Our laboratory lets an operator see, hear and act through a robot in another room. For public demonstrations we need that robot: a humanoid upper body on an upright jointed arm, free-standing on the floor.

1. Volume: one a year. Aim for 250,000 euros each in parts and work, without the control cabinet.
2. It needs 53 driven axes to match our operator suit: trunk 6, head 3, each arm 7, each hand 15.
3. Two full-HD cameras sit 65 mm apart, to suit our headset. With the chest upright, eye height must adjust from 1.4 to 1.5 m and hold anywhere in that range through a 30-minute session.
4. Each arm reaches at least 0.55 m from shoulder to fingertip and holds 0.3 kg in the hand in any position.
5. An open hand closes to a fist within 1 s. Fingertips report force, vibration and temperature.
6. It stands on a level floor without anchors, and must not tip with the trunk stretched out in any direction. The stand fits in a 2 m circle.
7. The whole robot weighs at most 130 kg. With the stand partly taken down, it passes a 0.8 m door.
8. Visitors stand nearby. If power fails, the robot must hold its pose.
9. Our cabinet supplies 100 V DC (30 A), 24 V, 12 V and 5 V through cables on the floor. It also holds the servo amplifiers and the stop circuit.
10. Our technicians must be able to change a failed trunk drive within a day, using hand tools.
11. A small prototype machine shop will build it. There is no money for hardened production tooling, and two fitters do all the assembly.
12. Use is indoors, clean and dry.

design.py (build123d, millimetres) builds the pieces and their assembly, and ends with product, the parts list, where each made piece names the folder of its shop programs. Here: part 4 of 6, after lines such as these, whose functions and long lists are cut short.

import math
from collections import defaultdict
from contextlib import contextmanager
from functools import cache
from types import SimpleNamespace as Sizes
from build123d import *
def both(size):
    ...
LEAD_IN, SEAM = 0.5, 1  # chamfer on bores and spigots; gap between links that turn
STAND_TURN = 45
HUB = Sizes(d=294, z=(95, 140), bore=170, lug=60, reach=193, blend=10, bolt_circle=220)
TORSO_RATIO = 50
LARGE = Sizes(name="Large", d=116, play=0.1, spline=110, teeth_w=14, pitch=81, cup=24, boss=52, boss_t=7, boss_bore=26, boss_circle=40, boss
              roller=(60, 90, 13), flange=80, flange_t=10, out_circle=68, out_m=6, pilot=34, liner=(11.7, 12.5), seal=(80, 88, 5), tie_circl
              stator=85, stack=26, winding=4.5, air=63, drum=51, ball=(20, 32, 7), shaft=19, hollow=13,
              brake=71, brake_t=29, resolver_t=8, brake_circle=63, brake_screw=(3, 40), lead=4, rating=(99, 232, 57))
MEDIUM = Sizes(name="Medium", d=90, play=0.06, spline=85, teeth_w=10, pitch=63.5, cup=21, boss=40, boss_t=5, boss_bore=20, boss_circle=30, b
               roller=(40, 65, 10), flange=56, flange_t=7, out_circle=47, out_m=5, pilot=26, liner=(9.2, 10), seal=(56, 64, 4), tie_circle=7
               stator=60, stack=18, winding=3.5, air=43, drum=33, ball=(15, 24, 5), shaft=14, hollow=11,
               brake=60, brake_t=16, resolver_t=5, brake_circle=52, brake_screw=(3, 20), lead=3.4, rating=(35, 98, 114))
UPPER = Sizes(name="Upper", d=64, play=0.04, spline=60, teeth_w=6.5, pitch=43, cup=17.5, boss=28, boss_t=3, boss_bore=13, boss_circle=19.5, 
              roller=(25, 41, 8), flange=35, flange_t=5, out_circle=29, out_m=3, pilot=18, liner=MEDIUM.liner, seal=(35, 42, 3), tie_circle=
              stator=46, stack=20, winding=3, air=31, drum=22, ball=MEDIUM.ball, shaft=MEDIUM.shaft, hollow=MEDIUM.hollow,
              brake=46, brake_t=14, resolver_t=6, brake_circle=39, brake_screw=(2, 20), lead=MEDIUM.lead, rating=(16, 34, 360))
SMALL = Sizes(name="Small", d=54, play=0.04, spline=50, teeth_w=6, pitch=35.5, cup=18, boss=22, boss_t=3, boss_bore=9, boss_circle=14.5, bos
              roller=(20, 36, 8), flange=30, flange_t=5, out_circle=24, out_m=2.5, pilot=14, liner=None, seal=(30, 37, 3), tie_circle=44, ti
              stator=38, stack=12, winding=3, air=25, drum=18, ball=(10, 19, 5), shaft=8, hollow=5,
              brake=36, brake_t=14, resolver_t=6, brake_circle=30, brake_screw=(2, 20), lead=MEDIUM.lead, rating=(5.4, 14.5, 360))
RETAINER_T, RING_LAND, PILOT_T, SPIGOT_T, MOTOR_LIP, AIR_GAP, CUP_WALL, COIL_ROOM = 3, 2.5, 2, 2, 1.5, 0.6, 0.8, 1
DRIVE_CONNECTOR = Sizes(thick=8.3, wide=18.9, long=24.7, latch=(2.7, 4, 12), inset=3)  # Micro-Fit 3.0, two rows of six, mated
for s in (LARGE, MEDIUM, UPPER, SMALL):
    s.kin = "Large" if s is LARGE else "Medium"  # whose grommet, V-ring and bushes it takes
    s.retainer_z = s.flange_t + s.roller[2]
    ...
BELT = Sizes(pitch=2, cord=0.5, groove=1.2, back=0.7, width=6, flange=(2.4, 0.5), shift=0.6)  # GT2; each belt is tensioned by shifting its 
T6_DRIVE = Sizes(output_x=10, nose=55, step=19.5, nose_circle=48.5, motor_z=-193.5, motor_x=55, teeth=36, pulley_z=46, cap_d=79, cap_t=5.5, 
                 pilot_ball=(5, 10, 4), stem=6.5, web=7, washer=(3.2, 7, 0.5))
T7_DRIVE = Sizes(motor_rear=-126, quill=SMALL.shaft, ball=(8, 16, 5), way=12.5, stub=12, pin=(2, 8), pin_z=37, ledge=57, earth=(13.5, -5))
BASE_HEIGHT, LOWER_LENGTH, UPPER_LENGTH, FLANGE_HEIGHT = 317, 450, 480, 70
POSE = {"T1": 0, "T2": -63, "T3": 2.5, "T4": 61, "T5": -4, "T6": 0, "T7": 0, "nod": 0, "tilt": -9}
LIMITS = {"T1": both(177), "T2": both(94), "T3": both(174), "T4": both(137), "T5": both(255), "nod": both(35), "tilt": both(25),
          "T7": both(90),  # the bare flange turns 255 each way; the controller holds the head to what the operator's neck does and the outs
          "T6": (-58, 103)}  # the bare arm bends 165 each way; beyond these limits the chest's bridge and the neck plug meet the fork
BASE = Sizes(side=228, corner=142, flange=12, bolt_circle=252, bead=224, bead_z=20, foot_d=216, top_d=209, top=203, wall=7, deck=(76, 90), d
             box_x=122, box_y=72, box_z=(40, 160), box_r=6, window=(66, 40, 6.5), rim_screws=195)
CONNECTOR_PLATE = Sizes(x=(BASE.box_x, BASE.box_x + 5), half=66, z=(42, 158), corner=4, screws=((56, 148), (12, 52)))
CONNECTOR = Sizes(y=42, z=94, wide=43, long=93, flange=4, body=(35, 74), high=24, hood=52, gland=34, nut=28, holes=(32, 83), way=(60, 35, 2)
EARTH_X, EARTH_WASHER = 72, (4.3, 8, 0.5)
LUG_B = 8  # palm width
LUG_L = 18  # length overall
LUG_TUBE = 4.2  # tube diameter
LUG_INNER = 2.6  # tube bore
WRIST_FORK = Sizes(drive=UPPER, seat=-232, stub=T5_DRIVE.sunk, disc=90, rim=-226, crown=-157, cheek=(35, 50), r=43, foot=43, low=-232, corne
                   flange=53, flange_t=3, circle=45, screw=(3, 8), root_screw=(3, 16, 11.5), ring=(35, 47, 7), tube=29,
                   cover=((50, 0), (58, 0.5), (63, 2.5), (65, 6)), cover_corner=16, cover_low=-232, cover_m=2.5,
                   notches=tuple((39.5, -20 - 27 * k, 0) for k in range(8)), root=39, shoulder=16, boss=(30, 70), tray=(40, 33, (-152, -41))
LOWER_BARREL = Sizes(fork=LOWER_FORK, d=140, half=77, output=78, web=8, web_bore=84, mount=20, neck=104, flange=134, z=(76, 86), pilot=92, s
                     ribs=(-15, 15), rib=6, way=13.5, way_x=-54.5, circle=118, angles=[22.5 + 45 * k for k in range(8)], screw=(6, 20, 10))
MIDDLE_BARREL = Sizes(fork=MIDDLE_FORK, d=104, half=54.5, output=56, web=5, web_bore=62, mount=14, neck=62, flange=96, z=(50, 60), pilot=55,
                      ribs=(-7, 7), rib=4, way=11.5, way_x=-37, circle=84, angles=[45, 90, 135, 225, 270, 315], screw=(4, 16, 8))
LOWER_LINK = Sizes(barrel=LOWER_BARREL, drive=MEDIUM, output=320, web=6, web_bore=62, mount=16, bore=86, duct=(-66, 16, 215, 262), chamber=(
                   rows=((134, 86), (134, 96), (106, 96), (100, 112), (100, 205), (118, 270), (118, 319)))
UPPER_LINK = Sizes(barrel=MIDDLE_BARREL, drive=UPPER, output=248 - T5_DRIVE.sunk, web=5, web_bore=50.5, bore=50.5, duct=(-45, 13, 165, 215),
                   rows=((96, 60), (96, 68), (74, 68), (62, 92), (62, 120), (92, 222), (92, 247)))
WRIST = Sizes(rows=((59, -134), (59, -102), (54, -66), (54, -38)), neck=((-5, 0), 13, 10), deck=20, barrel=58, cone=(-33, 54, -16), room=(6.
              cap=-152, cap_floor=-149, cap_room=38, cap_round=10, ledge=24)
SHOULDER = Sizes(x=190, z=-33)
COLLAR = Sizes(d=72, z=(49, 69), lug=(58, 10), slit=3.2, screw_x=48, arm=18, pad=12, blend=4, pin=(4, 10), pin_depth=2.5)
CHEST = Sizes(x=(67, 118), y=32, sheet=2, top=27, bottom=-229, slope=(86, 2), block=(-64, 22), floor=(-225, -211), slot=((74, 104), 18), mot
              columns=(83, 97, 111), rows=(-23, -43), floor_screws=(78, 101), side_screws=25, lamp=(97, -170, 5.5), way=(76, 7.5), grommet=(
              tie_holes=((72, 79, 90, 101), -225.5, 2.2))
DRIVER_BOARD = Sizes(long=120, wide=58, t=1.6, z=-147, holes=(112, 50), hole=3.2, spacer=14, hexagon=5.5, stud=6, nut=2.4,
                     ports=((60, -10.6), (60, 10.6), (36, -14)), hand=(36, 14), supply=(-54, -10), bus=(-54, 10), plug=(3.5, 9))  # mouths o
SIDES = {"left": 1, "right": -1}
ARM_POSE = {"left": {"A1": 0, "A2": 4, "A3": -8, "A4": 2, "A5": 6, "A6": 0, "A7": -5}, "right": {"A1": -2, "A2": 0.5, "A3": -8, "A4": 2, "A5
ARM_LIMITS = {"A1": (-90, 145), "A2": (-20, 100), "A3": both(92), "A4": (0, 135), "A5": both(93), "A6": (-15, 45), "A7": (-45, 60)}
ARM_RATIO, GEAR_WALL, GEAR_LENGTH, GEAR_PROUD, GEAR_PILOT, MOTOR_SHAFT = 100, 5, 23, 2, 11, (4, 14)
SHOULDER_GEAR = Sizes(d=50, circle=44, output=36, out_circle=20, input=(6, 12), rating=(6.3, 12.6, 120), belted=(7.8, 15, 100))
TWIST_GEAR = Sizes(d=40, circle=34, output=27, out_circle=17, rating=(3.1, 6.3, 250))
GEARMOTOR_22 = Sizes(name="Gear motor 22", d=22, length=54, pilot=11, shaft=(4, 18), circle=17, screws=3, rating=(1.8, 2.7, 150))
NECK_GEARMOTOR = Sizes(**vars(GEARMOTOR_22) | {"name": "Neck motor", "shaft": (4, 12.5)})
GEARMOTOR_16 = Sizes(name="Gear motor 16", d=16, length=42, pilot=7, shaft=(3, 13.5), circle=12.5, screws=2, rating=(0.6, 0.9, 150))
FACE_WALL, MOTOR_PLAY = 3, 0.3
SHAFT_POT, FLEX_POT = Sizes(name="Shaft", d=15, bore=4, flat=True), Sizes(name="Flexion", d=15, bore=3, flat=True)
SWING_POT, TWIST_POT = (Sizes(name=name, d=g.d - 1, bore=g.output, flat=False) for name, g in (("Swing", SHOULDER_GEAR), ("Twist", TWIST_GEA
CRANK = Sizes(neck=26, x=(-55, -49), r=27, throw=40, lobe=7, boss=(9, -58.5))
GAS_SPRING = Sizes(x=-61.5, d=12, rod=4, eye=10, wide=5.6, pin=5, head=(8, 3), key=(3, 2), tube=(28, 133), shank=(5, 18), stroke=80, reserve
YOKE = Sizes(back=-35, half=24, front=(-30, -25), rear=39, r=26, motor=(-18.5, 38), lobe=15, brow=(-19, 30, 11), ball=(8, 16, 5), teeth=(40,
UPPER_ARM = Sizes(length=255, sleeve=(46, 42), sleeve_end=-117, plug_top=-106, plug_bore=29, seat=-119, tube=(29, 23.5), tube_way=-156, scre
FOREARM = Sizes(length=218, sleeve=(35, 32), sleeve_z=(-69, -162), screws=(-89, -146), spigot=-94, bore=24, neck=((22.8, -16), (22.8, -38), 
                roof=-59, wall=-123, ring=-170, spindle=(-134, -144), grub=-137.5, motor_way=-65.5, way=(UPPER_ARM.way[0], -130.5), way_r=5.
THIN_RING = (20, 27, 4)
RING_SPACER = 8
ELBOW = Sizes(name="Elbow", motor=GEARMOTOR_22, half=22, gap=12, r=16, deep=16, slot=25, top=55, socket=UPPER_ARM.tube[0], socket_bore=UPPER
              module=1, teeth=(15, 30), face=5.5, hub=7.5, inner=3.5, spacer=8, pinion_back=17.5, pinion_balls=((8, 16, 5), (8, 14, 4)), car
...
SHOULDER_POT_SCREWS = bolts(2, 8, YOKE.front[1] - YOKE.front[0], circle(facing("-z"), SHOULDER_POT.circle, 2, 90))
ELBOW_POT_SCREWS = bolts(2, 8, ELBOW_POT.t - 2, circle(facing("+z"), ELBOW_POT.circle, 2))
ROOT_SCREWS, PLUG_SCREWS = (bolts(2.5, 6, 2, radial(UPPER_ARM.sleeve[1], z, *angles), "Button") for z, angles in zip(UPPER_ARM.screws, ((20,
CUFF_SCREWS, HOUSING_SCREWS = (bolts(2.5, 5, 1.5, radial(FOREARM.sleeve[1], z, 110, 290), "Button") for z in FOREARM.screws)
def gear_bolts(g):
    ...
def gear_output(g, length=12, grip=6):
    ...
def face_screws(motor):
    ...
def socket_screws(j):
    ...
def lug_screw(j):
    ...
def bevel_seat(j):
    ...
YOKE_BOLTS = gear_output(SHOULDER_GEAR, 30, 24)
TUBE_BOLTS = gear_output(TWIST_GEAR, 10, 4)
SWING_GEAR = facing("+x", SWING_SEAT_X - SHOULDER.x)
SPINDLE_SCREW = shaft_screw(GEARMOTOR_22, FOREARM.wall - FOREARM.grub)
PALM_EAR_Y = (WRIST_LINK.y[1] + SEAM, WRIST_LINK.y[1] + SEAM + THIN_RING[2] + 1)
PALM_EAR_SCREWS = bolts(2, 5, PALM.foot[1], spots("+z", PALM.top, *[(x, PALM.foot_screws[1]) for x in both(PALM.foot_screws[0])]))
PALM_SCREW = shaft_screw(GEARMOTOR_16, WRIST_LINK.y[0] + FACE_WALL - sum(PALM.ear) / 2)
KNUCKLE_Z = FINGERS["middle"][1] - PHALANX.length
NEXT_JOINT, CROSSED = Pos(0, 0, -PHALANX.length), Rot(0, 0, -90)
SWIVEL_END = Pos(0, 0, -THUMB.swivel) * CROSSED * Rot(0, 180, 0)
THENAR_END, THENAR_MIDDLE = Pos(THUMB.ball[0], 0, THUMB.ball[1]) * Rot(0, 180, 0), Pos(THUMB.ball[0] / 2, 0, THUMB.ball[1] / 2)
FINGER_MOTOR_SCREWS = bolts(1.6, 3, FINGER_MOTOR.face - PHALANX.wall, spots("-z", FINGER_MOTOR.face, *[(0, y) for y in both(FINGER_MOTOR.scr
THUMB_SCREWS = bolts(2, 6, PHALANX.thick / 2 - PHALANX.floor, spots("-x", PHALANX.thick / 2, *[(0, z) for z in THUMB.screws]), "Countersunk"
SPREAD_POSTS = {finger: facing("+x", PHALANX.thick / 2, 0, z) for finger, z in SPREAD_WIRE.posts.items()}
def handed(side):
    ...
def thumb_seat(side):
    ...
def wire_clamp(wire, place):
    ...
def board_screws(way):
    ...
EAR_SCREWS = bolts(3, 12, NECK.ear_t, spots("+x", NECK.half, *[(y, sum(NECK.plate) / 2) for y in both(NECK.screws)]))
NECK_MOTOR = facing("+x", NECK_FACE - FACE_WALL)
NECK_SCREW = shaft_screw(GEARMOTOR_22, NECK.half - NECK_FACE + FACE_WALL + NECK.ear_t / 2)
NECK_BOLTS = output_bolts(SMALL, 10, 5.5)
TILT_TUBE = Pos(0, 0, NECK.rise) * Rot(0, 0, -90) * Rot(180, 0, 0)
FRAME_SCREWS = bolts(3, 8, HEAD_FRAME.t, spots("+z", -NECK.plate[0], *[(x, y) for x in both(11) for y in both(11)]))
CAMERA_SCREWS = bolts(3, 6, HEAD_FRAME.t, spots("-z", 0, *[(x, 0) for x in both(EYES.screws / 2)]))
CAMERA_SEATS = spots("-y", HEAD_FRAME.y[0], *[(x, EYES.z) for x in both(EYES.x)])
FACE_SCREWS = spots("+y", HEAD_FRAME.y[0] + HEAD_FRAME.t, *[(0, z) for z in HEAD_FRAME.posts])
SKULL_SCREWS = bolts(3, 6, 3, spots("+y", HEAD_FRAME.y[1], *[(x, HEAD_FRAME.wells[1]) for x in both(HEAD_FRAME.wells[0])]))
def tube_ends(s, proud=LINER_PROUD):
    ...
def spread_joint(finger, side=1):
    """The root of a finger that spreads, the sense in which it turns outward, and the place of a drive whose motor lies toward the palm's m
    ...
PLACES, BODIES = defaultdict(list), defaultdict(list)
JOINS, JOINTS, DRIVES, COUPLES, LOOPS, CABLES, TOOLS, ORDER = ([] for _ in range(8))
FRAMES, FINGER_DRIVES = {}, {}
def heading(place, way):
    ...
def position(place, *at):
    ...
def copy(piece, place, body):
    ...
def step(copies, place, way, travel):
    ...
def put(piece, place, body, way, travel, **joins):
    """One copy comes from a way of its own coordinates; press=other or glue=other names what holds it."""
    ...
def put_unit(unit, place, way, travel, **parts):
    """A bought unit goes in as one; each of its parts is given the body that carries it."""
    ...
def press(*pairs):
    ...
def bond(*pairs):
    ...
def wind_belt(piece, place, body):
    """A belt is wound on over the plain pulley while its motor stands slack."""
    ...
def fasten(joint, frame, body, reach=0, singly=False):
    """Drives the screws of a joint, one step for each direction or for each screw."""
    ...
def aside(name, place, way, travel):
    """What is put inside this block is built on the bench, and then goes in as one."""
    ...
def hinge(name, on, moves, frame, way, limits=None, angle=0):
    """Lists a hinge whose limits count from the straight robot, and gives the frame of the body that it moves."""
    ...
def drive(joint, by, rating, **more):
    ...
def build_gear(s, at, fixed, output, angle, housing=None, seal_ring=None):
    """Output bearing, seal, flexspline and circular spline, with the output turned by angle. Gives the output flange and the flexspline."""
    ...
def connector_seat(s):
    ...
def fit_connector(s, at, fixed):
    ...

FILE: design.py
def build_motor(s, at, fixed, joint):
    """A frameless motor in its case, with brake and resolver. Gives stator, magnet rotor and shaft."""
    spinning, bearing = f"{joint} rotor", f"{s.kin if s is UPPER else s.name} rotor bearing"
    hinge(spinning, fixed, spinning, at * Pos(0, 0, s.stack_z), "+z")
    case = put(f"{s.name} motor case", at, fixed, "+z", 60)
    front = put_unit(bearing, at * Pos(0, 0, s.case_z + MOTOR_LIP), "+z", 60, inner=spinning, outer=fixed)
    stator = put(f"{s.name} stator", at, fixed, "+z", 60, glue=case)
    with aside(f"{joint} armature", at, "+z", 90):
        shaft = put(f"{s.name} rotor shaft", at, spinning, "+z", 60)
        magnets = put(f"{s.name} magnet rotor", at, spinning, "-z", 60, glue=shaft)
    rear = put_unit(bearing, at * Pos(0, 0, s.shield_z), "+z", 50, inner=spinning, outer=fixed)
    shield = put(f"{s.name} end shield", at, fixed, "+z", 50, glue=case)
    put(f"{s.kin} lead grommet", at * Pos(-s.brake_circle / 2, 0, s.shield_z), fixed, "+z", 15, glue=shield)
    _, disc = put_unit(f"{s.name} brake", at, "+z", 40, body=fixed, disc=spinning)
    _, lobes = put_unit(f"{s.name} resolver", at, "+z", 20, stator=fixed, rotor=spinning)
    fasten(brake_bolts(s), at, fixed)
    if joint not in ("T2", "T4"):  # theirs go in through the fork's cheek
        fit_connector(s, at, fixed)
    press((front[0], shaft), (front[1], case), (rear[0], shaft), (rear[1], shield))
    bond((disc, shaft), (lobes, shaft))
    return stator, magnets, shaft


def gear_down(joint, s, motor, wave, cup, sense, spinning="rotor"):
    COUPLES.append({"follows": f"{joint} {spinning}", "drive": joint, "ratio": sense * TORSO_RATIO, "between": [wave, cup], "unit": True})
    drive(joint, motor[:2], s.rating, brake=True)


def build_drive(joint, s, at, fixed, output, sense, angle):
    """A whole drive is built on the bench, and slid into its housing."""
    with aside(f"{joint} drive", at, "-z", s.tail_z + 25):
        flange, cup = build_gear(s, at, fixed, output, angle)
        twisting = joint in ("T1", "T3", "T5")
        tube = put(f"{s.name} {'harness' if twisting else 'seal'} tube", at, output, "+z", s.case_z, glue=flange)
        put(f"{s.kin} V-ring", at * Pos(0, 0, s.spline_z - 1), output, "+z", s.tail_z, press=tube)
        with aside(f"{joint} motor", at, "+z", s.tail_z):
            motor = build_motor(s, at, fixed, joint)
            wave = put(f"{s.name} wave generator", at, f"{joint} rotor", "-z", 30, glue=motor[2])
        fasten(tie_bolts(s), at, fixed)
        if twisting:
            for way, end in zip(("-z", "+z"), tube_ends(s)):
                put(f"{s.kin} tube bush", at * facing(way, end), output, "+z", 15, press=tube)
    gear_down(joint, s, motor, wave, cup, sense)


def close_fork(name, f, frame, body, inner):
    trunnion = put(f"{name} trunnion", frame * HALF_TURN, body, "+x", 40)
    bond((inner, trunnion))
    fasten(cheek_bolts(f, "-x"), frame, body)


def cover_fork(f, frame, body, *covers):
    for cover, side in zip(covers, (frame, frame * HALF_TURN)):
        put(cover, side, body, "+x", 30)
        fasten(cover_bolts(f), side, body)


def build_stage(name, k, link, twist, bend, below, centre, covers):
    """A fork on the twisting drive below, the barrel with the bending drive in it, and the link with the next twisting drive."""
    b, f, fork, limb = k.barrel, k.barrel.fork, f"{name.lower()} fork", link.lower()
    frame = hinge(twist, below, fork, centre * Pos(0, 0, f.seat), "+z", LIMITS[twist], POSE[twist]) * Pos(0, 0, -f.seat)
    FRAMES[fork] = frame
    put(f"{name} fork", frame, fork, "+z", 30)
    fasten(root_bolts(f), frame * facing("-z", f.seat), fork, 30)
    bent = hinge(bend, fork, limb, frame, "+x", LIMITS[bend], POSE[bend])
    with aside(f"{bend} barrel", bent, "+z", 160):
        barrel = put(f"{name} barrel", bent, limb, "+z", 100)
        build_drive(bend, f.drive, bent * facing("-x", b.output), limb, fork, -1, POSE[bend])
        fasten(barrel_mount(b), bent * facing("-x", b.output), limb)
        inner, outer = put_unit(f"{name} pivot bearing", bent * facing("+x", -b.half), "-z", 20, inner=fork, outer=limb)
        bond((outer, barrel))
    put(f"{name} drive plug", frame, fork, "+x", 30)
    fasten(output_bolts(f.drive, *f.plug_screw[1:]), frame * facing("-x", b.output), fork)
    fasten(cheek_bolts(f), frame, fork)
    fit_connector(f.drive, bent * facing("-x", b.output), limb)
    close_fork(name, f, frame, fork, inner)
    cover_fork(f, frame, fork, *covers)
    joint, above = ("T3", "middle fork") if k is LOWER_LINK else ("T5", "wrist fork")
    with aside(limb, bent, "+z", 30):
        put(link, bent, limb, "+z", 30)
        build_drive(joint, k.drive, bent * facing("-z", k.output), limb, above, 1, -POSE[joint])
        if k is LOWER_LINK:
            fasten(link_mount(k), bent * facing("-z", k.output), limb)
        else:
            fasten(T5_LOCKS, bent, limb)
    fasten(neck_bolts(b), bent, limb, singly=True)
    return bent


def fit_earth(stud, at, body, reach):
    put("Earth washer", at * stud.places[0], body, "+z", reach + 10)
    put("Earth lug", at * stud.places[0] * Pos(0, 0, EARTH_WASHER[2]), body, "+z", reach + 10)
    fasten(stud, at, body, reach)

def build_head_motor(chest):
    """The motor of T7 hangs in the wrist body, and drives the gear on top through a quill shaft that is pinned to its rotor."""
    with aside("T7 motor", chest, "-z", 180):
        motor = build_motor(SMALL, chest * T7_MOTOR, "chest", "T7")
        fit_earth(T7_EARTH_STUD, chest * T7_MOTOR, "chest", 10)
        quill = put("Quill shaft", chest * T7_SEAT, "T7 rotor", "-z", 20, glue=motor[2])
        put("Dowel 2x8", chest * T7_MOTOR * facing("+y", -T7_DRIVE.pin[1] / 2, 0, T7_DRIVE.pin_z), "T7 rotor", "+z", 12, press=quill)
        put("Wrist cap", chest, "chest", "-z", 40)
        fasten(T7_MOUNT, chest * T7_MOTOR, "chest")
    fasten(WRIST_CAP_SCREWS, chest, "chest")
    return *motor[:2], quill


def build_head_gear(chest, motor, body):
    """A bearing right under the wave generator centres the quill; its seat is cut with the gear's spigot."""
    s, gear, quill = SMALL, chest * T7_SEAT, motor[2]
    inner, outer = put_unit("Quill bearing", gear * Pos(0, 0, s.case_z + 0.5), "-z", 20, inner="T7 rotor", outer="chest")
    press((outer, body))
    bond((inner, quill))
    wave = put("Small wave generator", gear, "T7 rotor", "-z", 20, glue=quill)
    with aside("T7 gear", gear, "-z", 30):
        _, cup = build_gear(s, gear, "chest", "neck", -POSE["T7"], "Small painted housing")
    fasten(tie_bolts(s), gear, "chest")
    gear_down("T7", s, motor, wave, cup, 1)


def build_wrist(centre):
    """The long fork with the belt drive of T6, and the wrist body with the drive of T7."""
    f, s, fork = WRIST_FORK, UPPER, "wrist fork"
    frame = hinge("T5", "upper link", fork, centre * Pos(0, 0, f.seat), "+z", LIMITS["T5"], POSE["T5"]) * Pos(0, 0, -f.seat)
    FRAMES[fork] = frame
    inner, outer = put_unit("Support bearing", centre * Pos(0, 0, f.seat - f.stub), "+z", 20, inner=fork, outer="upper link")
    bond((outer, "Upper link-1"))
    put("Wrist fork", frame, fork, "+z", 30, glue=inner)
    fasten(root_bolts(f), frame * facing("-z", f.seat - f.stub), fork, f.crown - f.seat)
    chest = hinge("T6", fork, "chest", frame, "+x", LIMITS["T6"], POSE["T6"])
    with aside("wrist body", chest, "-y", 90):
        body = put("Wrist body", chest, "chest", "+z", 30)
        inner, outer = put_unit("Wrist pivot bearing", chest * facing("+x", WRIST.cone[0]), "-z", 20, inner=fork, outer="chest")
        bond((outer, body))
        head_motor = build_head_motor(chest)
    gear, motor_at = frame * T6_SEAT, frame * T6_MOTOR
    hinge("T6 input", fork, "T6 input", gear * Pos(0, 0, s.case_z), "+z")
    with aside("T6 gear", gear, "+z", 60):
        flange, cup = build_gear(s, gear, fork, "chest", POSE["T6"], "Chest gear housing", "Chest seal ring")
        fasten(T6_NOSE_SCREWS, gear, fork)
        pilot = put_unit("Pilot bearing", gear * Pos(0, 0, s.cup_z + s.boss_t - T6_DRIVE.pilot_ball[2]), "+z", 40, inner="T6 input", outer="chest")
        with aside("T6 wave generator", gear, "+z", 40):
            shaft = put("Input shaft", gear, "T6 input", "+z", 40)
            wave = put("Upper wave generator", gear, "T6 input", "-z", 40, glue=shaft)
        cap = put("Input cap", gear, fork, "+z", 30)
        fasten(T6_TIES, gear, fork)
        ball = put_unit("Medium rotor bearing", gear * Pos(0, 0, s.case_z + T6_DRIVE.cap_t - s.ball[2]), "+z", 20, inner="T6 input", outer=fork)
        driven = put("Chest pulley", gear * Pos(0, 0, T6_DRIVE.pulley_z), "T6 input", "+z", 20, glue=shaft)
        press((ball[0], shaft), (ball[1], cap))
        bond((pilot[0], shaft), (pilot[1], flange))
    fasten(INPUT_CAP_BOLTS, gear, fork)
    fasten(T6_OUTPUT, chest * T6_SEAT, "chest", 55)
    close_fork("Wrist", f, frame, fork, inner)
    build_head_gear(chest, head_motor, body)
    with aside("T6 motor", motor_at, "-z", 80):
        motor = build_motor(s, motor_at, fork, "T6")
        driver = put("Flanged chest pulley", motor_at * Pos(0, 0, s.case_z - 1 - BELT.width), "T6 rotor", "-z", 20, glue=motor[2])
    step([copy("Motor washer", motor_at * place * Pos(0, 0, T6_DRIVE.web), fork) for place in T6_MOUNT.places], motor_at, "+z", 70)
    fasten(T6_MOUNT, motor_at, fork, 70)
    belt = wind_belt("Chest belt", gear * Pos(0, 0, T6_DRIVE.pulley_z) * HALF_TURN, fork)
    gear_down("T6", s, motor, wave, cup, -1, "input")
    COUPLES.append({"follows": "T6 rotor", "drive": "T6 input", "between": [driver, driven], "belt": belt})
    cover_fork(f, frame, fork, "Wrist cover", "Wrist cover")
    return chest


def build_torso(foot):
    with aside("base", foot, "+z", 60):
        put("Base", foot, "stand", "+z", 60)
        fit_earth(EARTH_STUD, foot, "stand", 80)
        build_drive("T1", LARGE, foot * T1_SEAT * Rot(0, 0, STAND_TURN), "stand", "lower fork", 1, -POSE["T1"])
        fasten(T1_MOUNT, foot * T1_SEAT * Rot(0, 0, STAND_TURN), "stand")
        fasten(RIM_SCREWS, foot, "stand")
    fasten(BASE_BOLTS, foot, "stand")
    put("Connector plate", foot, "stand", "+x", 20)
    fasten(CONNECTOR_PLATE_SCREWS, foot, "stand")
    for place in CONNECTOR_SEATS:
        put("Connector socket", foot * place, "stand", "+z", 30)
        fasten(CONNECTOR_BOLTS, foot * place, "stand", 20)
    for place in CONNECTOR_SEATS:
        put("Connector hood", foot * place, "stand", "+z", 30)
        put("Connector gland", foot * place * Pos(0, 0, CONNECTOR.high + CONNECTOR.hood), "stand", "+z", 30)
    lower = build_stage("Lower", LOWER_LINK, "Lower link", "T1", "T2", "stand", Pos(0, 0, HUB.z[1] + BASE_HEIGHT), ("Lower drive cover", "Lower cable cover"))
    upper = build_stage("Middle", UPPER_LINK, "Upper link", "T3", "T4", "lower link", lower * Pos(0, 0, LOWER_LENGTH), ("Middle cover", "Middle cover"))
    return build_wrist(upper * Pos(0, 0, UPPER_LENGTH))


def build_chest(chest):
    b = DRIVER_BOARD
    put("Chest collar", chest, "chest", "+z", 30, clamp="Small painted housing-1")
    put("Dowel 4x10", chest * facing("-y", COLLAR.pin_depth - SMALL.d / 2, 0, COLLAR_Z), "chest", "+z", 15, press="Chest collar-1")
    fasten(CLAMP_BOLT, chest, "chest")  # to 2 N m, which takes up the play and spares the bearing inside
    put("Neck plug", chest, "chest", "-x", 20)
    fasten(NECK_PLUG_BOLTS, chest, "chest")
    put("Chest bridge", chest, "chest", "+y", 30)
    fasten(BRIDGE_BOLTS, chest, "chest")
    for side, box, shift in zip(SIDES, (chest, chest * HALF_TURN), bridge_sides()):
        front, rear = ("-y", "+y")[::SIDES[side]]
        turned_over = lambda y: chest * Pos(0, y * (2 * CHEST.y + CHEST.sheet), 0) * HALF_TURN if SIDES[side] < 0 else chest
        with aside(f"{side} chest box", box, "+x", 70):
            put("Shoulder block", box, "chest", "+x", 30)
            build_geared_joint(f"{side} A1", "Swing", "Flat motor", SHOULDER_GEAR, box * SWING_SEAT, "chest", f"{side} shoulder", SIDES[side])
            put("Rear panel", turned_over(1), "chest", rear, 20)
            fasten(block_screws(rear), box, "chest")
            put("Grommet", chest * facing("+y", CHEST.y + CHEST.sheet, SIDES[side] * CHEST.grommet[0], CHEST.grommet[1]), "chest", "+z", 15)
            floor = put("Chest floor", box, "chest", "-z", 20)
            fasten(floor_screws(rear), box, "chest")
            put("Cable comb", box, "chest", "+z", 20, glue=floor)
            with aside(f"{side} driver stack", box, "+x", 60):
                put("Side panel", box, "chest", "+x", 20)
                for layer in range(3):
                    depth = layer * (b.spacer + b.t)
                    step([copy("Board spacer", box * place * Pos(0, 0, -depth) * Rot(180, 0, 0), "chest") for place in BOARD_SCREWS.places], box, "-x", 10)
                    if not layer:
                        fasten(BOARD_SCREWS, box, "chest")
                    put("Driver board", box * board_seat(layer), "chest", "-z", 15)
                step([copy("Board nut", box * place * Pos(0, 0, -3 * (b.spacer + b.t) - b.nut), "chest") for place in BOARD_SCREWS.places], box, "-x", 10)
            fasten(SIDE_BLOCK_SCREWS, box, "chest")
            fasten(SIDE_FLOOR_SCREWS, box, "chest")
            put("Front panel", turned_over(-1), "chest", front, 20)
            fasten(block_screws(front), box, "chest")
            fasten(floor_screws(front), box, "chest")
        for place, way in zip(BLOCK_BOLTS.places, ("+z", "-z")):
            step([copy("Bridge spacer", chest * shift * place * Pos(0, 0, CHEST.sheet), "chest")], chest, way, 40)
        fasten(BLOCK_BOLTS, chest * shift, "chest")


def mount_motor(unit, at, screws, fixed, turning, travel, reach=0):
    names = put_unit(unit, at, "-z", travel, can=fixed, shaft=turning)
    fasten(screws, at, fixed, reach)
    return names


def mount_gearmotor(motor, at, fixed, turning, angle=0, reach=0):
    """Its shaft stands turned by angle, as the link on it does."""
    names = [copy(f"{motor.name} can", at, fixed), copy(f"{motor.name} shaft", at * Rot(0, 0, angle), turning)]
    step(names, at, "-z", motor.length + motor.shaft[1] + 5)
    fasten(face_screws(motor), at, fixed, reach)
    return names


def fit_flat_pot(pot, at, fixed, turning, seat_on, shaft):
    case, wiper = put_unit(f"{pot.name} potentiometer", at, "+z", 50 if pot is SHAFT_POT else 15, case=fixed, wiper=turning)
    bond((case, seat_on), (wiper, shaft))


def build_geared_joint(joint, gear, motor, g, at, fixed, output, sense):
    """A DC motor behind a wall, and a strain wave unit before it."""
    rotor = f"{joint} rotor"
    hinge(rotor, fixed, rotor, at * BEHIND_WALL, "+z")
    by = mount_motor(motor, at * BEHIND_WALL, MOTOR_SCREWS, fixed, rotor, 45, 20)
    wave = mount_gear(joint, gear, g, at, fixed, output, rotor, sense)
    bond((wave, by[1]))
    drive(joint, by, g.rating)


def mount_gear(joint, gear, g, at, fixed, output, fast, sense):
    side, axis = joint.split()
    names = [copy(f"{gear} gear case", at, fixed), copy(f"{gear} gear output", at * Rot(0, 0, -sense * ARM_POSE[side][axis]), output), copy(f"{gear} gear input", at, fast)]
    step(names, at, "+z", 30)
    fasten(gear_bolts(g), at, fixed)
    if gear != "Lift":
        fit_flat_pot(SWING_POT if gear == "Swing" else TWIST_POT, at * Pos(0, 0, GEAR_LENGTH), fixed, output, *names[:2])
    COUPLES.append({"follows": fast, "drive": joint, "ratio": sense * ARM_RATIO, "between": [names[2], names[1]], "unit": True})
    return names[2]


def arm_axis(side, axis, on, moves, frame, way):
    return hinge(f"{side} {axis}", on, f"{side} {moves}", frame, way, ARM_LIMITS[axis], ARM_POSE[side][axis])


def build_gas_spring(side, box, crank):
    """The strut pushes the crank past its dead centre, and so helps the arm up, forward or back."""
    g, tube, piston = GAS_SPRING, f"{side} strut", f"{side} strut rod"
    anchor = box * Pos(SHOULDER.x + g.x, 0, FLOOR_Z)
    _, y, z = (anchor.inverse() * crank * Pos(g.x, 0, -CRANK.throw)).position
    strut = anchor * Rot(math.degrees(math.atan2(-y, z)), 0, 0)
    step([copy("Gas spring tube", strut * Pos(0, 0, math.hypot(y, z) - SPRING_LENGTH), tube), copy("Gas spring rod", strut, piston), copy("Gas spring eye", strut, piston)], strut, "-z", 20)
    put("Crank pin", crank * facing("-x", CRANK.boss[1], 0, -CRANK.throw), f"{side} shoulder", "+z", 20)
    hinge(piston, "chest", piston, strut, "+x", both(14))
    JOINTS.append({"name": tube, "type": "slide", "on": piston, "moves": tube, "at": position(strut, 0, 0, g.tube[0]), "axis": heading(strut, "+z"), "range": [-g.reserve, g.stroke - g.reserve]})
    LOOPS.append({"between": [tube, f"{side} shoulder"], "at": position(crank, g.x, 0, -CRANK.throw), "axis": heading(crank, "+x")})
    return box * SPRING_ANCHOR.places[0]


def build_shoulder(side, chest):
    s, y, body, arm = SIDES[side], YOKE, f"{side} shoulder", f"{side} upper arm"
    outward = Location() if s > 0 else HALF_TURN
    frame = arm_axis(side, "A1", "chest", "shoulder", chest * Pos(s * (SWING_FACE + SHOULDER.x), 0, SHOULDER.z), "-x") * Pos(-s * SWING_FACE, 0, 0)
    FRAMES[body] = frame
    with aside(f"{side} crank", frame * outward, "+x", 30):
        put("Shoulder crank", frame * outward, body, "+x", 20)
        pin = build_gas_spring(side, chest * outward, frame * outward)
    put(f"{side.title()} yoke", frame, body, "+x" if s > 0 else "-x", 20)
    fasten(YOKE_BOLTS, frame * outward * SWING_GEAR, body, 10)
    put("Anchor pin", pin, "chest", "+z", 30)

    joint, fast, rotor = f"{side} A2", f"{side} A2 input", f"{side} A2 rotor"
    motor_at, belt_at = frame * facing("+y", y.rear, s * y.motor[0], y.motor[1]), frame * facing("+y", y.rear + GEAR_WALL + SEAM)
    lifted = arm_axis(side, "A2", body, "upper arm", frame, "-y" if s > 0 else "+y")
    JOINTS[-1]["after"] = {f"{side} A1": 60}  # the arm moves inward in front of the body
    hinge(fast, body, fast, frame * LIFT_SEAT, "+z")
    hinge(rotor, body, rotor, motor_at, "-z")
    wave = mount_gear(joint, "Lift", SHOULDER_GEAR, frame * LIFT_SEAT, body, arm, fast, -s)
    by = mount_motor("Arm motor", motor_at, BELT_MOTOR_SCREWS, body, rotor, 20)
    driven = put("Lift pulley", belt_at, fast, "+z", 15, press=wave)
    driver = put("Motor pulley", motor_at * Pos(0, 0, GEAR_WALL + SEAM), rotor, "+z", 15, press=by[1])
    belt = wind_belt("Lift belt", belt_at * Rot(0, 0, math.degrees(math.atan2(-y.motor[1], s * y.motor[0]))), body)
    COUPLES.append({"follows": rotor, "drive": fast, "between": [driver, driven], "belt": belt})
    drive(joint, by, SHOULDER_GEAR.belted)
    put(f"{side.title()} belt guard", frame, body, "+y", 20)
    fasten(GUARD_SCREWS, frame * Pos((s - 1) * y.lugs[0][0], 0, 0), body, 10)
    root = put("Arm root", lifted, arm, "-y", 50)
    fasten(gear_output(SHOULDER_GEAR), lifted * LIFT_SEAT, arm, 30)
    front = frame * facing("-y", y.front[0])
    with aside(f"{side} shoulder plate", frame, "-y", 20):
        plate = put("Shoulder plate", frame * Pos(0, sum(y.front) * (s < 0), 0) * outward, body, "+y", 20)
        inner, outer = put_unit("Shoulder bearing", front * Pos(0, 0, -y.ball[2]), "+z", 10, inner=arm, outer=body)
        _, wiper = put_unit("Shoulder potentiometer", front, "+z", 10, case=body, wiper=arm)
        fasten(SHOULDER_POT_SCREWS, front, body)
    press((inner, root), (outer, plate), (wiper, root))
    fasten(FRONT_PLATE_SCREWS, frame * Pos((s - 1) * (CRANK.x[1] + y.back) / 2, 0, 0), body)
    return lifted


def build_bevel_joint(side, axis, j, centre, fixed, moves, lug, way):
    """A fork with its gear motor and pinion, and the lug and wheel that are pressed on the shaft."""
    joint, moving, rotor = f"{side} {axis}", f"{side} {moves}", f"{side} {axis} pinion"
    bent = arm_axis(side, axis, fixed, moves, centre, way)
    ratio = WAYS[way][0] * j.teeth[1] / j.teeth[0]
    spun_by = ratio * ARM_POSE[side][axis]
    hinge(rotor, fixed, rotor, centre * Pos(0, 0, j.cartridge[-1][1]), "+z")
    with aside(f"{joint} joint", centre, "-z", 50):
        fork = put(f"{j.name} fork", centre, fixed, "+z", 20)
        by = mount_gearmotor(j.motor, centre * bevel_seat(j), fixed, rotor, -spun_by)
        with aside(f"{joint} cartridge", centre, "-z", 60):
            cartridge = put(f"{j.name} pinion cartridge", centre, fixed, "-z", 20, glue=fork)
            rear = put_unit(f"{j.name} pinion rear bearing", centre * facing("-z", j.cartridge[-1][1] - SEAM), "+z", 25, inner=rotor, outer=fixed)
            front = put_unit(f"{j.name} pinion front bearing", centre * Pos(0, 0, j.pinion_back), "-z", 10, inner=rotor, outer=fixed)
            pinion = put(f"{j.name} pinion", centre * Rot(0, 0, spun_by), rotor, "-z", 25, glue=by[1])
            press(*[pair for inner, outer in (rear, front) for pair in ((inner, pinion), (outer, cartridge))])
        wheel = put(f"{j.name} bevel wheel", bent * facing("-x") * Rot(0, 0, 90), moving, "+y", 40)
        driven = put(lug, bent, moving, "-z", 30)
        shaft = put(f"{j.name} shaft", bent * facing("+x", -j.half) * Rot(0, 0, -90), moving, "+z", 2 * j.half + 5, press=driven)
        press((wheel, shaft))
        fasten(lug_screw(j), bent, moving, j.deep)
        for end in ("+x", "-x"):
            put(f"{j.name} wheel spacer", centre * facing(end, WAYS[end][0] * (j.gap - END_PLAY)), moving, "+z", 20)
            inner, outer = put_unit(f"{j.name} bearing", centre * facing(end, WAYS[end][0] * (j.half - j.ball[2])), "+z", 15, inner=moving, outer=fixed)
            press((outer, fork))
            JOINS.append([inner, shaft, "press"])
        if j is ELBOW:
            _, wiper = put_unit("Elbow potentiometer", centre * facing("+x", j.half), "+z", 10, case=fixed, wiper=moving)
            press((wiper, shaft))
            fasten(ELBOW_POT_SCREWS, centre * facing("+x", j.half), fixed)
        else:
            fit_flat_pot(SHAFT_POT, bent * facing("+x", j.half) * Rot(0, 0, -90), fixed, moving, fork, shaft)
    fasten(socket_screws(j), centre, fixed, 4)
    COUPLES.append({"follows": rotor, "drive": joint, "ratio": ratio, "between": [pinion, wheel]})
    drive(joint, by, j.rating)
    return bent


def fit_grommet(limb, d, z, body, tube):
    put("Medium lead grommet", limb * facing("-y", (d + SEAM) / 2, 0, z), body, "-z", 12, glue=tube)


def build_arm(side, chest):
    u, f, upper, elbow, fore, wrist = UPPER_ARM, FOREARM, *(f"{side} {link}" for link in ("upper arm", "elbow", "forearm", "wrist"))
    lifted = build_shoulder(side, chest)
    sleeve = put("Upper sleeve", lifted, upper, "-z", 20)
    fasten(ROOT_SCREWS, lifted, upper)
    fit_grommet(lifted, u.sleeve[0], u.way[1], upper, sleeve)
    twisted = arm_axis(side, "A3", upper, "elbow", lifted * Pos(0, 0, u.seat - GEAR_LENGTH), "+z") * Pos(0, 0, GEAR_LENGTH - u.seat)
    FRAMES[elbow] = twisted
    with aside(f"{side} twist drive", lifted, "-z", 70):
        put("Twist plug", lifted, upper, "-z", 20)
        build_geared_joint(f"{side} A3", "Twist", "Arm motor", TWIST_GEAR, lifted * TWIST_SEAT, upper, elbow, 1)
    fasten(PLUG_SCREWS, lifted, upper)
    tube = put("Elbow tube", twisted, elbow, "-z", 20)
    fasten(TUBE_BOLTS, twisted * TWIST_SEAT, elbow, 60)
    fit_grommet(twisted, u.tube[0], u.tube_way, elbow, tube)
    bent = build_bevel_joint(side, "A4", ELBOW, twisted * Pos(0, 0, -u.length), elbow, "forearm", "Forearm root", "-x")

    rolled = arm_axis(side, "A5", fore, "wrist", bent * Pos(0, 0, f.ring), "+z") * Pos(0, 0, -f.ring)
    FRAMES[wrist] = rolled
    sleeve = put("Forearm sleeve", bent, fore, "-z", 30)
    fasten(CUFF_SCREWS, bent, fore)
    with aside(f"{side} roll drive", bent, "-z", 100):
        housing = put("Roll housing", bent, fore, "-z", 20)
        by = mount_gearmotor(GEARMOTOR_22, bent * ROLL_SEAT, fore, wrist, -ARM_POSE[side]["A5"], 35)
        fit_flat_pot(SHAFT_POT, rolled * ROLL_SEAT * Pos(0, 0, FACE_WALL), fore, wrist, housing, by[1])
        first = put_unit("Thin bearing", bent * Pos(0, 0, f.ring + THIN_RING[2] + RING_SPACER), "-z", 25, inner=wrist, outer=fore)
        put("Ring spacer", bent * Pos(0, 0, f.ring + THIN_RING[2]), fore, "-z", 20)
        second = put_unit("Thin bearing", bent * Pos(0, 0, f.ring), "-z", 15, inner=wrist, outer=fore)
        with aside(f"{side} spindle", rolled, "-z", 45):
            spindle = put("Roll spindle", rolled, wrist, "-z", 35)
            fasten(SPINDLE_SCREW, rolled * ROLL_SEAT, wrist, 5)
            put("Medium lead grommet", rolled * facing("-z", f.spindle[0], 0, -f.way_r), wrist, "-z", 12, glue=spindle)
        press((first[1], housing), (second[1], housing))
        bond((first[0], spindle), (second[0], spindle))  # a slip fit, so that no press force goes through the balls
    fasten(HOUSING_SCREWS, bent, fore)
    fit_grommet(bent, f.sleeve[0], f.way[1], fore, sleeve)
    fit_grommet(bent, f.sleeve[0], f.motor_way, fore, f"Forearm root-{len(PLACES['Forearm root'])}")
    drive(f"{side} A5", by, GEARMOTOR_22.rating)
    link = build_bevel_joint(side, "A6", WRIST_JOINT, rolled * Pos(0, 0, -f.length), wrist, "wrist link", "Wrist link", "+x")
    build_hand(side, link * Pos(0, 0, -WRIST_LINK.drop))


def fit_finger_drive(joint, housing, body, seat, cell, lug, lug_body, sense):
    """The motor goes into its pocket at seat, the pinion on its shaft, and potentiometer and wheel into the fork at cell, turned as the lug will stand.
    sense is the way that the lug turns against the fork. Gives what is bonded to the joint's shaft."""
    g, rotor, up = FINGER_GEAR, f"{joint} pinion", heading(cell.inverse() * lug, "+z")
    ratio = -g.teeth[1] / g.teeth[0]
    meshed = cell * CROSSED * Rot(0, 0, ratio * math.degrees(math.atan2(up[0], up[2])))
    hinge(rotor, body, rotor, cell * Pos(0, 0, FINGER_MOTOR.face), "+z")
    by = [copy("Finger motor can", seat, body), copy("Finger motor shaft", meshed, rotor)]
    step(by, seat, "-x", 20)
    fasten(FINGER_MOTOR_SCREWS, seat, body, 12)
    pinion = put("Finger pinion", meshed, rotor, "-z", 16, glue=by[1])
    case, wiper = put_unit("Finger potentiometer", lug * facing("+y", -PHALANX.gap / 2), "+y", 15, case=body, wiper=lug_body)
    wheel = copy("Finger wheel", lug * CROSSED * facing("-x") * Rot(0, 0, 90), lug_body)
    step([wheel], cell, "-z", 15)
    bond((case, housing))
    COUPLES.append({"follows": rotor, "drive": joint, "ratio": sense * ratio, "between": [pinion, wheel]})
    drive(joint, by, g.rating)
    FINGER_DRIVES[joint] = body, FRAMES[body].inverse() * seat, FRAMES[body].inverse() * cell
    return wheel, wiper


def pin_lug(link, lug, body, riders, proud=0):
    """The D shaft goes through ears, wheel, lug and potentiometer. On the side that proud names, it stands out to centre a pulley."""
    piece, start = ("Pulley shaft", PHALANX.wide / 2 - WIRE_PULLEY.pin if proud < 0 else -PHALANX.wide / 2) if proud else ("Finger shaft", -PHALANX.wide / 2)
    shaft = put(piece, lug * facing("+y", start), body, "+z", 2 * PALM.half, glue=link)
    bond(*[(rider, shaft) for rider in riders])


def bend_link(joint, piece, housing, on, seat, limits, angle, proud=0):
    """A lidded drive, and the link that it bends toward the palm side. Gives that link and its frame."""
    bent = hinge(joint, on, joint, seat, "+y", limits, angle)
    riders = fit_finger_drive(joint, housing, on, seat, seat, bent, joint, 1)
    put("Finger lid", seat, on, "-x", 5, glue=housing)
    link = put(piece, bent, joint, "-z", 15)
    pin_lug(link, bent, joint, riders, proud)
    return link, bent


def fit_pad(tip, frame, body):
    put("Touch sensor", frame * facing("-z", -FINGERTIP.stub[1]), body, "+z", 10, glue=tip)
    put("Finger pad", frame, body, "-z", 15, glue=tip)


def build_finger(side, finger, knuckle, on, seat):
    """Two driven links, and the tip, which follows by a wire on the flank away from the thumb."""
    s, w, (first, second, last), (near, far) = SIDES[side], WIRE_PULLEY, (f"{side} {finger} {k}" for k in (1, 2, 3)), FINGER_POSE[finger]
    flank = lambda *at: facing("+y" if s > 0 else "-y", s * PHALANX.wide / 2, *at)
    phalanx, frame = bend_link(first, "Phalanx", knuckle, on, seat, FINGER_LIMITS, near)
    _, idle = bend_link(second, "Idle phalanx", phalanx, first, frame * NEXT_JOINT, FINGER_LIMITS, far, s)
    end = hinge(last, second, last, idle * Pos(0, 0, -PHALANX.idle), "+y", FINGER_LIMITS, TIP_SHARE * far)
    tip = put("Fingertip", end, last, "-z", 15)
    put("Finger pin", end * flank() * Pos(0, 0, -PHALANX.wide), last, "+z", w.pin, press=tip)
    for link, body, joint, way in ((phalanx, first, frame * NEXT_JOINT, 1), (tip, last, end, -1)):
        put("Wire pulley", joint * flank(), body, "+z", 3, glue=link)
        fasten(wire_clamp(w.wire, flank(w.clamp[0], way * w.clamp[1])), joint, body)
    fit_pad(tip, end, last)
    COUPLES.append({"follows": last, "drive": second, "ratio": TIP_SHARE, "cable": True})


def build_spreading_finger(side, finger, housing, palm):
    """Index and little finger each have a motor in the palm; the ring finger follows the little one."""
    s, hand, joint = SIDES[side], f"{side} hand", f"{side} {finger} spread"
    (root, sense, cell), share = spread_joint(finger, s), RING_SHARE if finger == "ring" else 1
    lug = hinge(joint, hand, joint, palm * root, "+y" if sense > 0 else "-y", SPREAD_LIMITS, share * SPREAD_POSE)
    frame = FRAMES[joint] = lug * CROSSED.inverse()
    if finger == "ring":
        riders = [put("Finger spacer", lug * facing("+y", PHALANX.lug[1]), joint, "+y", 12)]
        COUPLES.append({"follows": joint, "drive": f"{side} little spread", "ratio": share, "cable": True})
    else:
        riders = fit_finger_drive(joint, housing, hand, palm * cell * CROSSED, palm * cell, lug, joint, sense)
    with aside(f"{side} {finger}", frame, "-z", 15):
        knuckle = put("Knuckle", frame, joint, "-z", 15)
        build_finger(side, finger, knuckle, joint, frame * NEXT_JOINT)
        if finger == "index":
            put("Knuckle guard", frame * handed(s), joint, "-y", 15, glue=knuckle)
        else:
            put("Spread pin", frame * SPREAD_POSTS[finger], joint, "+z", 5)
    pin_lug(knuckle, lug, joint, riders)

def build_thumb(side, palm):
    """The root is screwed to the palm under its motor; all from the swivel on is built on the bench, and pinned to it."""
    s, hand, joints, limits, pose = SIDES[side], f"{side} hand", [f"{side} thumb {k + 1}" for k in range(5)], THUMB.limits, THUMB_POSE[side]
    seat, (down, up) = palm * thumb_seat(s), ("+y", "-y")[::s]
    swung = hinge(joints[0], hand, joints[0], seat, "+y", limits[0], pose[0])
    rear = hinge(joints[1], joints[0], joints[1], swung * SWIVEL_END, down, limits[1], pose[1])
    ball = FRAMES[joints[1]] = rear * handed(-s)
    lug = hinge(joints[2], joints[1], joints[2], ball * THENAR_END * handed(s), up, limits[2], pose[2])
    first = FRAMES[joints[2]] = lug * CROSSED.inverse()
    root = put("Thumb root", seat, hand, "-x", 15)
    fasten(THUMB_SCREWS, seat, hand, 10)
    at_root = fit_finger_drive(joints[0], root, hand, seat, seat, swung, joints[0], 1)
    put("Finger lid", seat, hand, "-x", 5, glue=root)
    with aside(f"{side} thumb", swung, "-x", 30):
        frame = put("Thenar frame", ball, joints[1], "+z", 15)
        riders = fit_finger_drive(joints[1], frame, joints[1], ball, rear, swung * SWIVEL_END, joints[0], -s)
        swivel = put("Thumb swivel", swung, joints[0], "+z", 15)
        pin_lug(swivel, swung * SWIVEL_END, joints[0], riders)
        riders = fit_finger_drive(joints[2], frame, joints[1], ball * THENAR_END, ball * THENAR_END * handed(s), lug, joints[2], -s)
        knuckle = put("Knuckle", first, joints[2], "-z", 15)
        pin_lug(knuckle, lug, joints[2], riders)
        put("Thenar shell", ball * THENAR_MIDDLE * handed(s), joints[1], "+y", 20, glue=frame)
        phalanx, second = bend_link(joints[3], "Phalanx", knuckle, joints[2], first * NEXT_JOINT, limits[3], pose[3])
        fit_pad(*bend_link(joints[4], "Thumb tip", phalanx, joints[3], second * NEXT_JOINT, limits[4], pose[4]), joints[4])
    pin_lug(swivel, swung, joints[0], at_root)


def build_hand(side, centre):
    s, link, hand = SIDES[side], f"{side} wrist link", f"{side} hand"
    back = "+x" if s > 0 else "-x"
    palm = arm_axis(side, "A7", link, "hand", centre, "+y" if s > 0 else "-y")
    flat = palm * FLEX_SEAT * handed(s)  # the shaft's flat and its set screw look to the back of the hand
    by = mount_gearmotor(GEARMOTOR_16, centre * FLEX_SEAT, link, hand, 180 * (s < 0) - s * ARM_POSE[side]["A7"])
    fit_flat_pot(FLEX_POT, flat * Pos(0, 0, FACE_WALL), link, hand, f"Wrist link-{len(PLACES['Wrist link'])}", by[1])
    drive(f"{side} A7", by, GEARMOTOR_16.rating)
    with aside(hand, palm, "-y", 15):
        frame = put(f"{side.title()} palm", palm, hand, "-z", 20)
        build_finger(side, "middle", frame, hand, palm * Pos(0, FINGERS["middle"][0], KNUCKLE_Z) * handed(s))
        for finger in ("ring", "little", "index"):
            build_spreading_finger(side, finger, frame, palm)
        build_thumb(side, palm)
        put("Palm lid", palm * facing(back, s * PALM.half, 0, SPREAD_Z), hand, "+z", 10, glue=frame)
        step([copy("Hand board spacer", palm * place, hand) for place in board_screws(back).places], palm, back, 10)
        put("Hand board", palm * facing(back, s * (PALM.half + HAND_BOARD.spacer[2]), *HAND_BOARD.centre), hand, "+z", 15)
        fasten(board_screws(back), palm, hand)
    fasten(PALM_SCREW, flat, hand)
    inner, outer = put_unit("Thin bearing", centre * facing("+y", PALM_EAR_Y[0]), "+z", 15, inner=link, outer=hand)
    put("Palm ear", palm, hand, "+y", 20, glue=outer)
    press((inner, f"Wrist link-{len(PLACES['Wrist link'])}"))
    fasten(PALM_EAR_SCREWS, palm, hand)
    TOOLS.append({"on": frame, "at": position(palm, -s * 3 * PALM.half, 0, KNUCKLE_Z), "payload_kg": 0.3})


def fit_ears(tube, held, body, gimbal):
    """The ears go on a gimbal tube from both ends, and are screwed to the plate between them."""
    put("Drive ear", held, body, "+x", 25)
    fasten(EAR_SCREWS, held, body)
    fasten(NECK_SCREW, held * NECK_MOTOR, body, 5)
    inner, outer = put_unit("Neck bearing", tube * facing("-x", -NECK.half), "+z", 15, inner="gimbal", outer=body)
    press((inner, gimbal))
    put("Bearing ear", held * HALF_TURN, body, "+x", 20, press=outer)
    fasten(EAR_SCREWS, held * HALF_TURN, body)


def build_head(chest):
    h = HEAD_FRAME
    neck = hinge("T7", "chest", "neck", chest * Pos(0, 0, FLANGE_HEIGHT), "+z", LIMITS["T7"], POSE["T7"]) * Pos(0, 0, NECK.nod_z - FLANGE_HEIGHT)
    nodded = hinge("nod", "neck", "gimbal", neck, "+x", LIMITS["nod"], POSE["nod"])
    head = hinge("tilt", "gimbal", "head", nodded * Pos(0, 0, NECK.rise), "+y", LIMITS["tilt"], POSE["tilt"])
    crown = head * Pos(0, 0, -NECK.rise) * TILT_TUBE
    put("Neck plate", neck, "neck", "+z", 20)
    fasten(NECK_BOLTS, neck * facing("-z", NECK.plate[0]), "neck")
    with aside("gimbal", nodded, "+z", 30):
        gimbal = put("Neck gimbal", nodded, "gimbal", "+z", 20)
        for joint, tube, body in (("nod", nodded, "neck"), ("tilt", nodded * TILT_TUBE, "head")):
            by = mount_gearmotor(NECK_GEARMOTOR, tube * NECK_MOTOR, "gimbal", body, -POSE[joint])
            fit_flat_pot(SHAFT_POT, tube * NECK_MOTOR * Pos(0, 0, FACE_WALL) * Rot(0, 0, -POSE[joint]), "gimbal", body, gimbal, by[1])
            drive(joint, by, NECK_GEARMOTOR.rating)
    fit_ears(nodded, neck, "neck", gimbal)
    put("Head plate", crown, "head", "-z", 20)
    fit_ears(nodded * TILT_TUBE, crown, "head", gimbal)
    frame = put("Camera frame", head, "head", "+z", 20)
    fasten(FRAME_SCREWS, head, "head")
    for place in CAMERA_SEATS:
        put("Camera", head * place, "head", "+z", 20)
        fasten(CAMERA_SCREWS, head * place, "head")
    put("Speaker", head * facing("-y", h.y[0], 0, h.speaker[2]), "head", "+z", 20, glue=frame)
    face = put("Face shell", head, "head", "-y", 100)
    step([copy("Face screw", head * place, "head") for place in FACE_SCREWS], head, "+y", 12)
    for way in ("+x", "-x"):
        put("Microphone", head * facing(way, WAYS[way][0] * EARS.x[0], EARS.y, EARS.z), "head", "+z", 20, glue=face)
    put("Skull shell", head, "head", "+y", 60)
    fasten(SKULL_SCREWS, head, "head", 50)


def via(body, *points, at=Location(), s=1):
    """Points on a cable's way, in a body's frame; s = -1 mirrors them for the right side."""
    return [(body, (FRAMES[body] * at * Pos(s * x, y, z)).position) for x, y, z in points]


def cable(d, way, bend=math.inf, finish=None):
    """A cable along a way, whose corners it rounds with so many diameters' radius, or as widely as there is room."""
    legs = [b - a for (_, a), (_, b) in zip(way, way[1:])]
    stops = [(*way[0], legs[0])]
    for k, ((body, corner), a, b) in enumerate(zip(way[1:], legs, legs[1:])):
        reach = bend * d * math.tan(math.radians(max(a.get_angle(b), 10)) / 2)
        stops += [(body, corner - a * min(reach / a.length, 0.5 if k else 0.9), a), (body, corner + b * min(reach / b.length, 0.5 if b is not legs[-1] else 0.9), b)]
    stops = stops[:1] + [stop for before, stop in zip(stops, stops[1:]) if min((stop[1] - before[1]).length, (stop[1] - way[-1][1]).length) > d / 2] + [(*way[-1], legs[-1])]
    wires = [0] if finish or d >= LEAD.neck else both(d / 4)
    for apart in wires:
        through, across = [], Vector(0.1, 1, 0.2)
        for k, (body, at, leg) in enumerate(stops):
            along, fan = leg.normalized(), 1 if 0 < k < len(stops) - 1 else TERMINAL_PITCH
            across = (across - along * across.dot(along)).normalized()
            through.append([body, [round(c, 2) for c in at + across * apart * fan], [round(c, 3) for c in along]])
        CABLES.append({"d": d / len(wires), "finish": finish or "black rubber", "through": through})


def loom(leads, bend=math.inf):
    """Leads that run side by side. Each is (diameter, start, stretch, end), and leaves the bundle after its stretch."""
    trunk = [(k, *stop) for k, lead in enumerate(leads) for stop in lead[2]]
    strands, across = [list(lead[1]) for lead in leads], Vector(0.1, 1, 0.1)
    for (k, body, at), before, after in zip(trunk, trunk[:1] + trunk, trunk[1:] + trunk[-1:]):
        along = sum((leg.normalized() for leg in (at - before[2], after[2] - at) if leg.length), Vector()).normalized()
        across, count = (across - along * across.dot(along)).normalized(), len(leads) - k
        radius = 0 if count == 1 else sum(lead[0] for lead in leads[k:]) / count / 2 / math.sin(math.pi / count)
        for place, strand in enumerate(strands[k:]):
            u, v = polar(radius, 360 * place / count)
            strand.append((body, at + across * u + along.cross(across) * v))
    for (d, _, _, end), strand in zip(leads, strands):
        cable(d, strand + end, bend)


def wire_torso():
    """One cable for each drive, with the cores of motor, earth, brake and resolver, through the hollow shafts and trunnions to the drive's connector."""
    foot, c = Pos(0, 0, HUB.z[1]), CONNECTOR

    def socket(side, k):
        y = side * c.y + 4.2 * (k - 1.5)
        return via("stand", (CONNECTOR_PLATE.x[1], y, c.z), (110, y, c.z), (110, y, 60), (75, 0.6 * y, 56), at=foot)

    def tail(body, s, at, *before):
        plug, coils = at * connector_seat(s), s.room_z + COIL_ROOM if s is SMALL else s.shield_z - COIL_ROOM
        cable(s.lead, via(body, (-DRIVE_CONNECTOR.inset, 0, 0), at=plug) + via(body, (-s.brake_circle / 2, 0, coils), at=at))
        return via(body, *before, at=at) + via(body, (0, 0, DRIVE_CONNECTOR.long + 4 * s.lead), (0, 0, DRIVE_CONNECTOR.long), at=plug)

    lug, level = EARTH_X + LUG_L / 2, BASE.deck[0] - EARTH_WASHER[2] - LUG_TUBE / 2
    cable(LUG_INNER, via("stand", (CONNECTOR_PLATE.x[1], 11 - c.y, c.z), (110, 11 - c.y, c.z), (110, 0, level), (lug, 0, level), at=foot), 3, "green and yellow plastic")
    level, barrel = EARTH_WASHER[2] + LUG_TUBE / 2, LUG_L - LUG_B / 2
    cable(LUG_INNER, via("chest", (0, DRIVE_CONNECTOR.wide / 2, level), (0, barrel, level), at=T7_MOTOR * connector_seat(SMALL))
          + via("chest", (barrel - T7_DRIVE.earth[1], 0, level), (LUG_L / 2, 0, level), at=T7_MOTOR * T7_EARTH_STUD.places[0]), 2, "green and yellow plastic")
    cable(LARGE.lead, socket(-1, 0) + tail("stand", LARGE, foot * T1_SEAT * Rot(0, 0, STAND_TURN), (45, 0, 175), (0, 25, 194)), 3)
    loom([
        (LARGE.lead, socket(-1, 1), via("stand", (40, 0, 24), (0, 0, 24), (0, 0, 70), at=foot) + via("lower fork", (0, 0, -125), (0, 0, -84), (-91, 0, -83), (-108, 0, -62), (-112, 0, -48)),
         tail("lower link", LARGE, facing("-x", LOWER_BARREL.output))),
        (MEDIUM.lead, socket(-1, 2), via("lower fork", (-108, 0, -10)) + via("lower link", (-88, 0, 36), (-76, 0, 40), (-54, 0, 42), (-54, 0, 125), (-30, 0, 150)),
         tail("lower link", MEDIUM, facing("-z", LOWER_LINK.output))),
        (MEDIUM.lead, socket(1, 0), via("lower link", (0, 0, 180), (0, 0, 215)) + via("middle fork", (0, 0, -140), (0, 0, -105.5), (-70, 0, -106), (-86, 0, -88), (-86, 0, -45)),
         tail("upper link", MEDIUM, facing("-x", MIDDLE_BARREL.output))),
        (UPPER.lead, socket(1, 1), via("middle fork", (-86, 0, -8)) + via("upper link", (-72, 0, 28), (-62, 0, 33.4), (-39.3, 0, 33.4), (-39.3, 0, 52), (-35, 0, 66), (-35, 0, 82), (-20, 0, 100)),
         tail("upper link", UPPER, facing("-z", UPPER_LINK.output))),
        (UPPER.lead, socket(1, 2), via("upper link", (0, 0, 122), (0, 0, 160)) + via("wrist fork", (0, 0, -246), (0, 0, -221.5), (-22, 0, -221)),
         via("wrist fork", (-44, 0, -212)) + tail("wrist fork", UPPER, T6_MOTOR)),
        (SMALL.lead, socket(1, 3), via("wrist fork", (-57, 0, -214), (-58, 0, -30), (-58, 0, 0)),
         via("chest", (-25, 0, 0), (WRIST.way[1], 0, 0), (WRIST.way[1], 0, -46)) + tail("chest", SMALL, T7_MOTOR)),
    ], 3)


def board_port(s, layer, place, pins=0):
    """Out of a side-entry socket and along its driver board, past the board's edge."""
    b, box, (u, v), (low, high) = DRIVER_BOARD, Location() if s > 0 else HALF_TURN, place, DRIVER_BOARD.plug
    top = CHEST.grommet[1] - b.z
    way = [(u, low), (-b.long / 2, low)] if u < 0 else [(u, low), (top, low)] if u == b.long / 2 else [(u, low), (u + 3, low), (u + 11, high), (top, high)]
    return via("chest", *[(along, v + pins, b.t + height) for along, height in way], at=box * board_seat(layer))
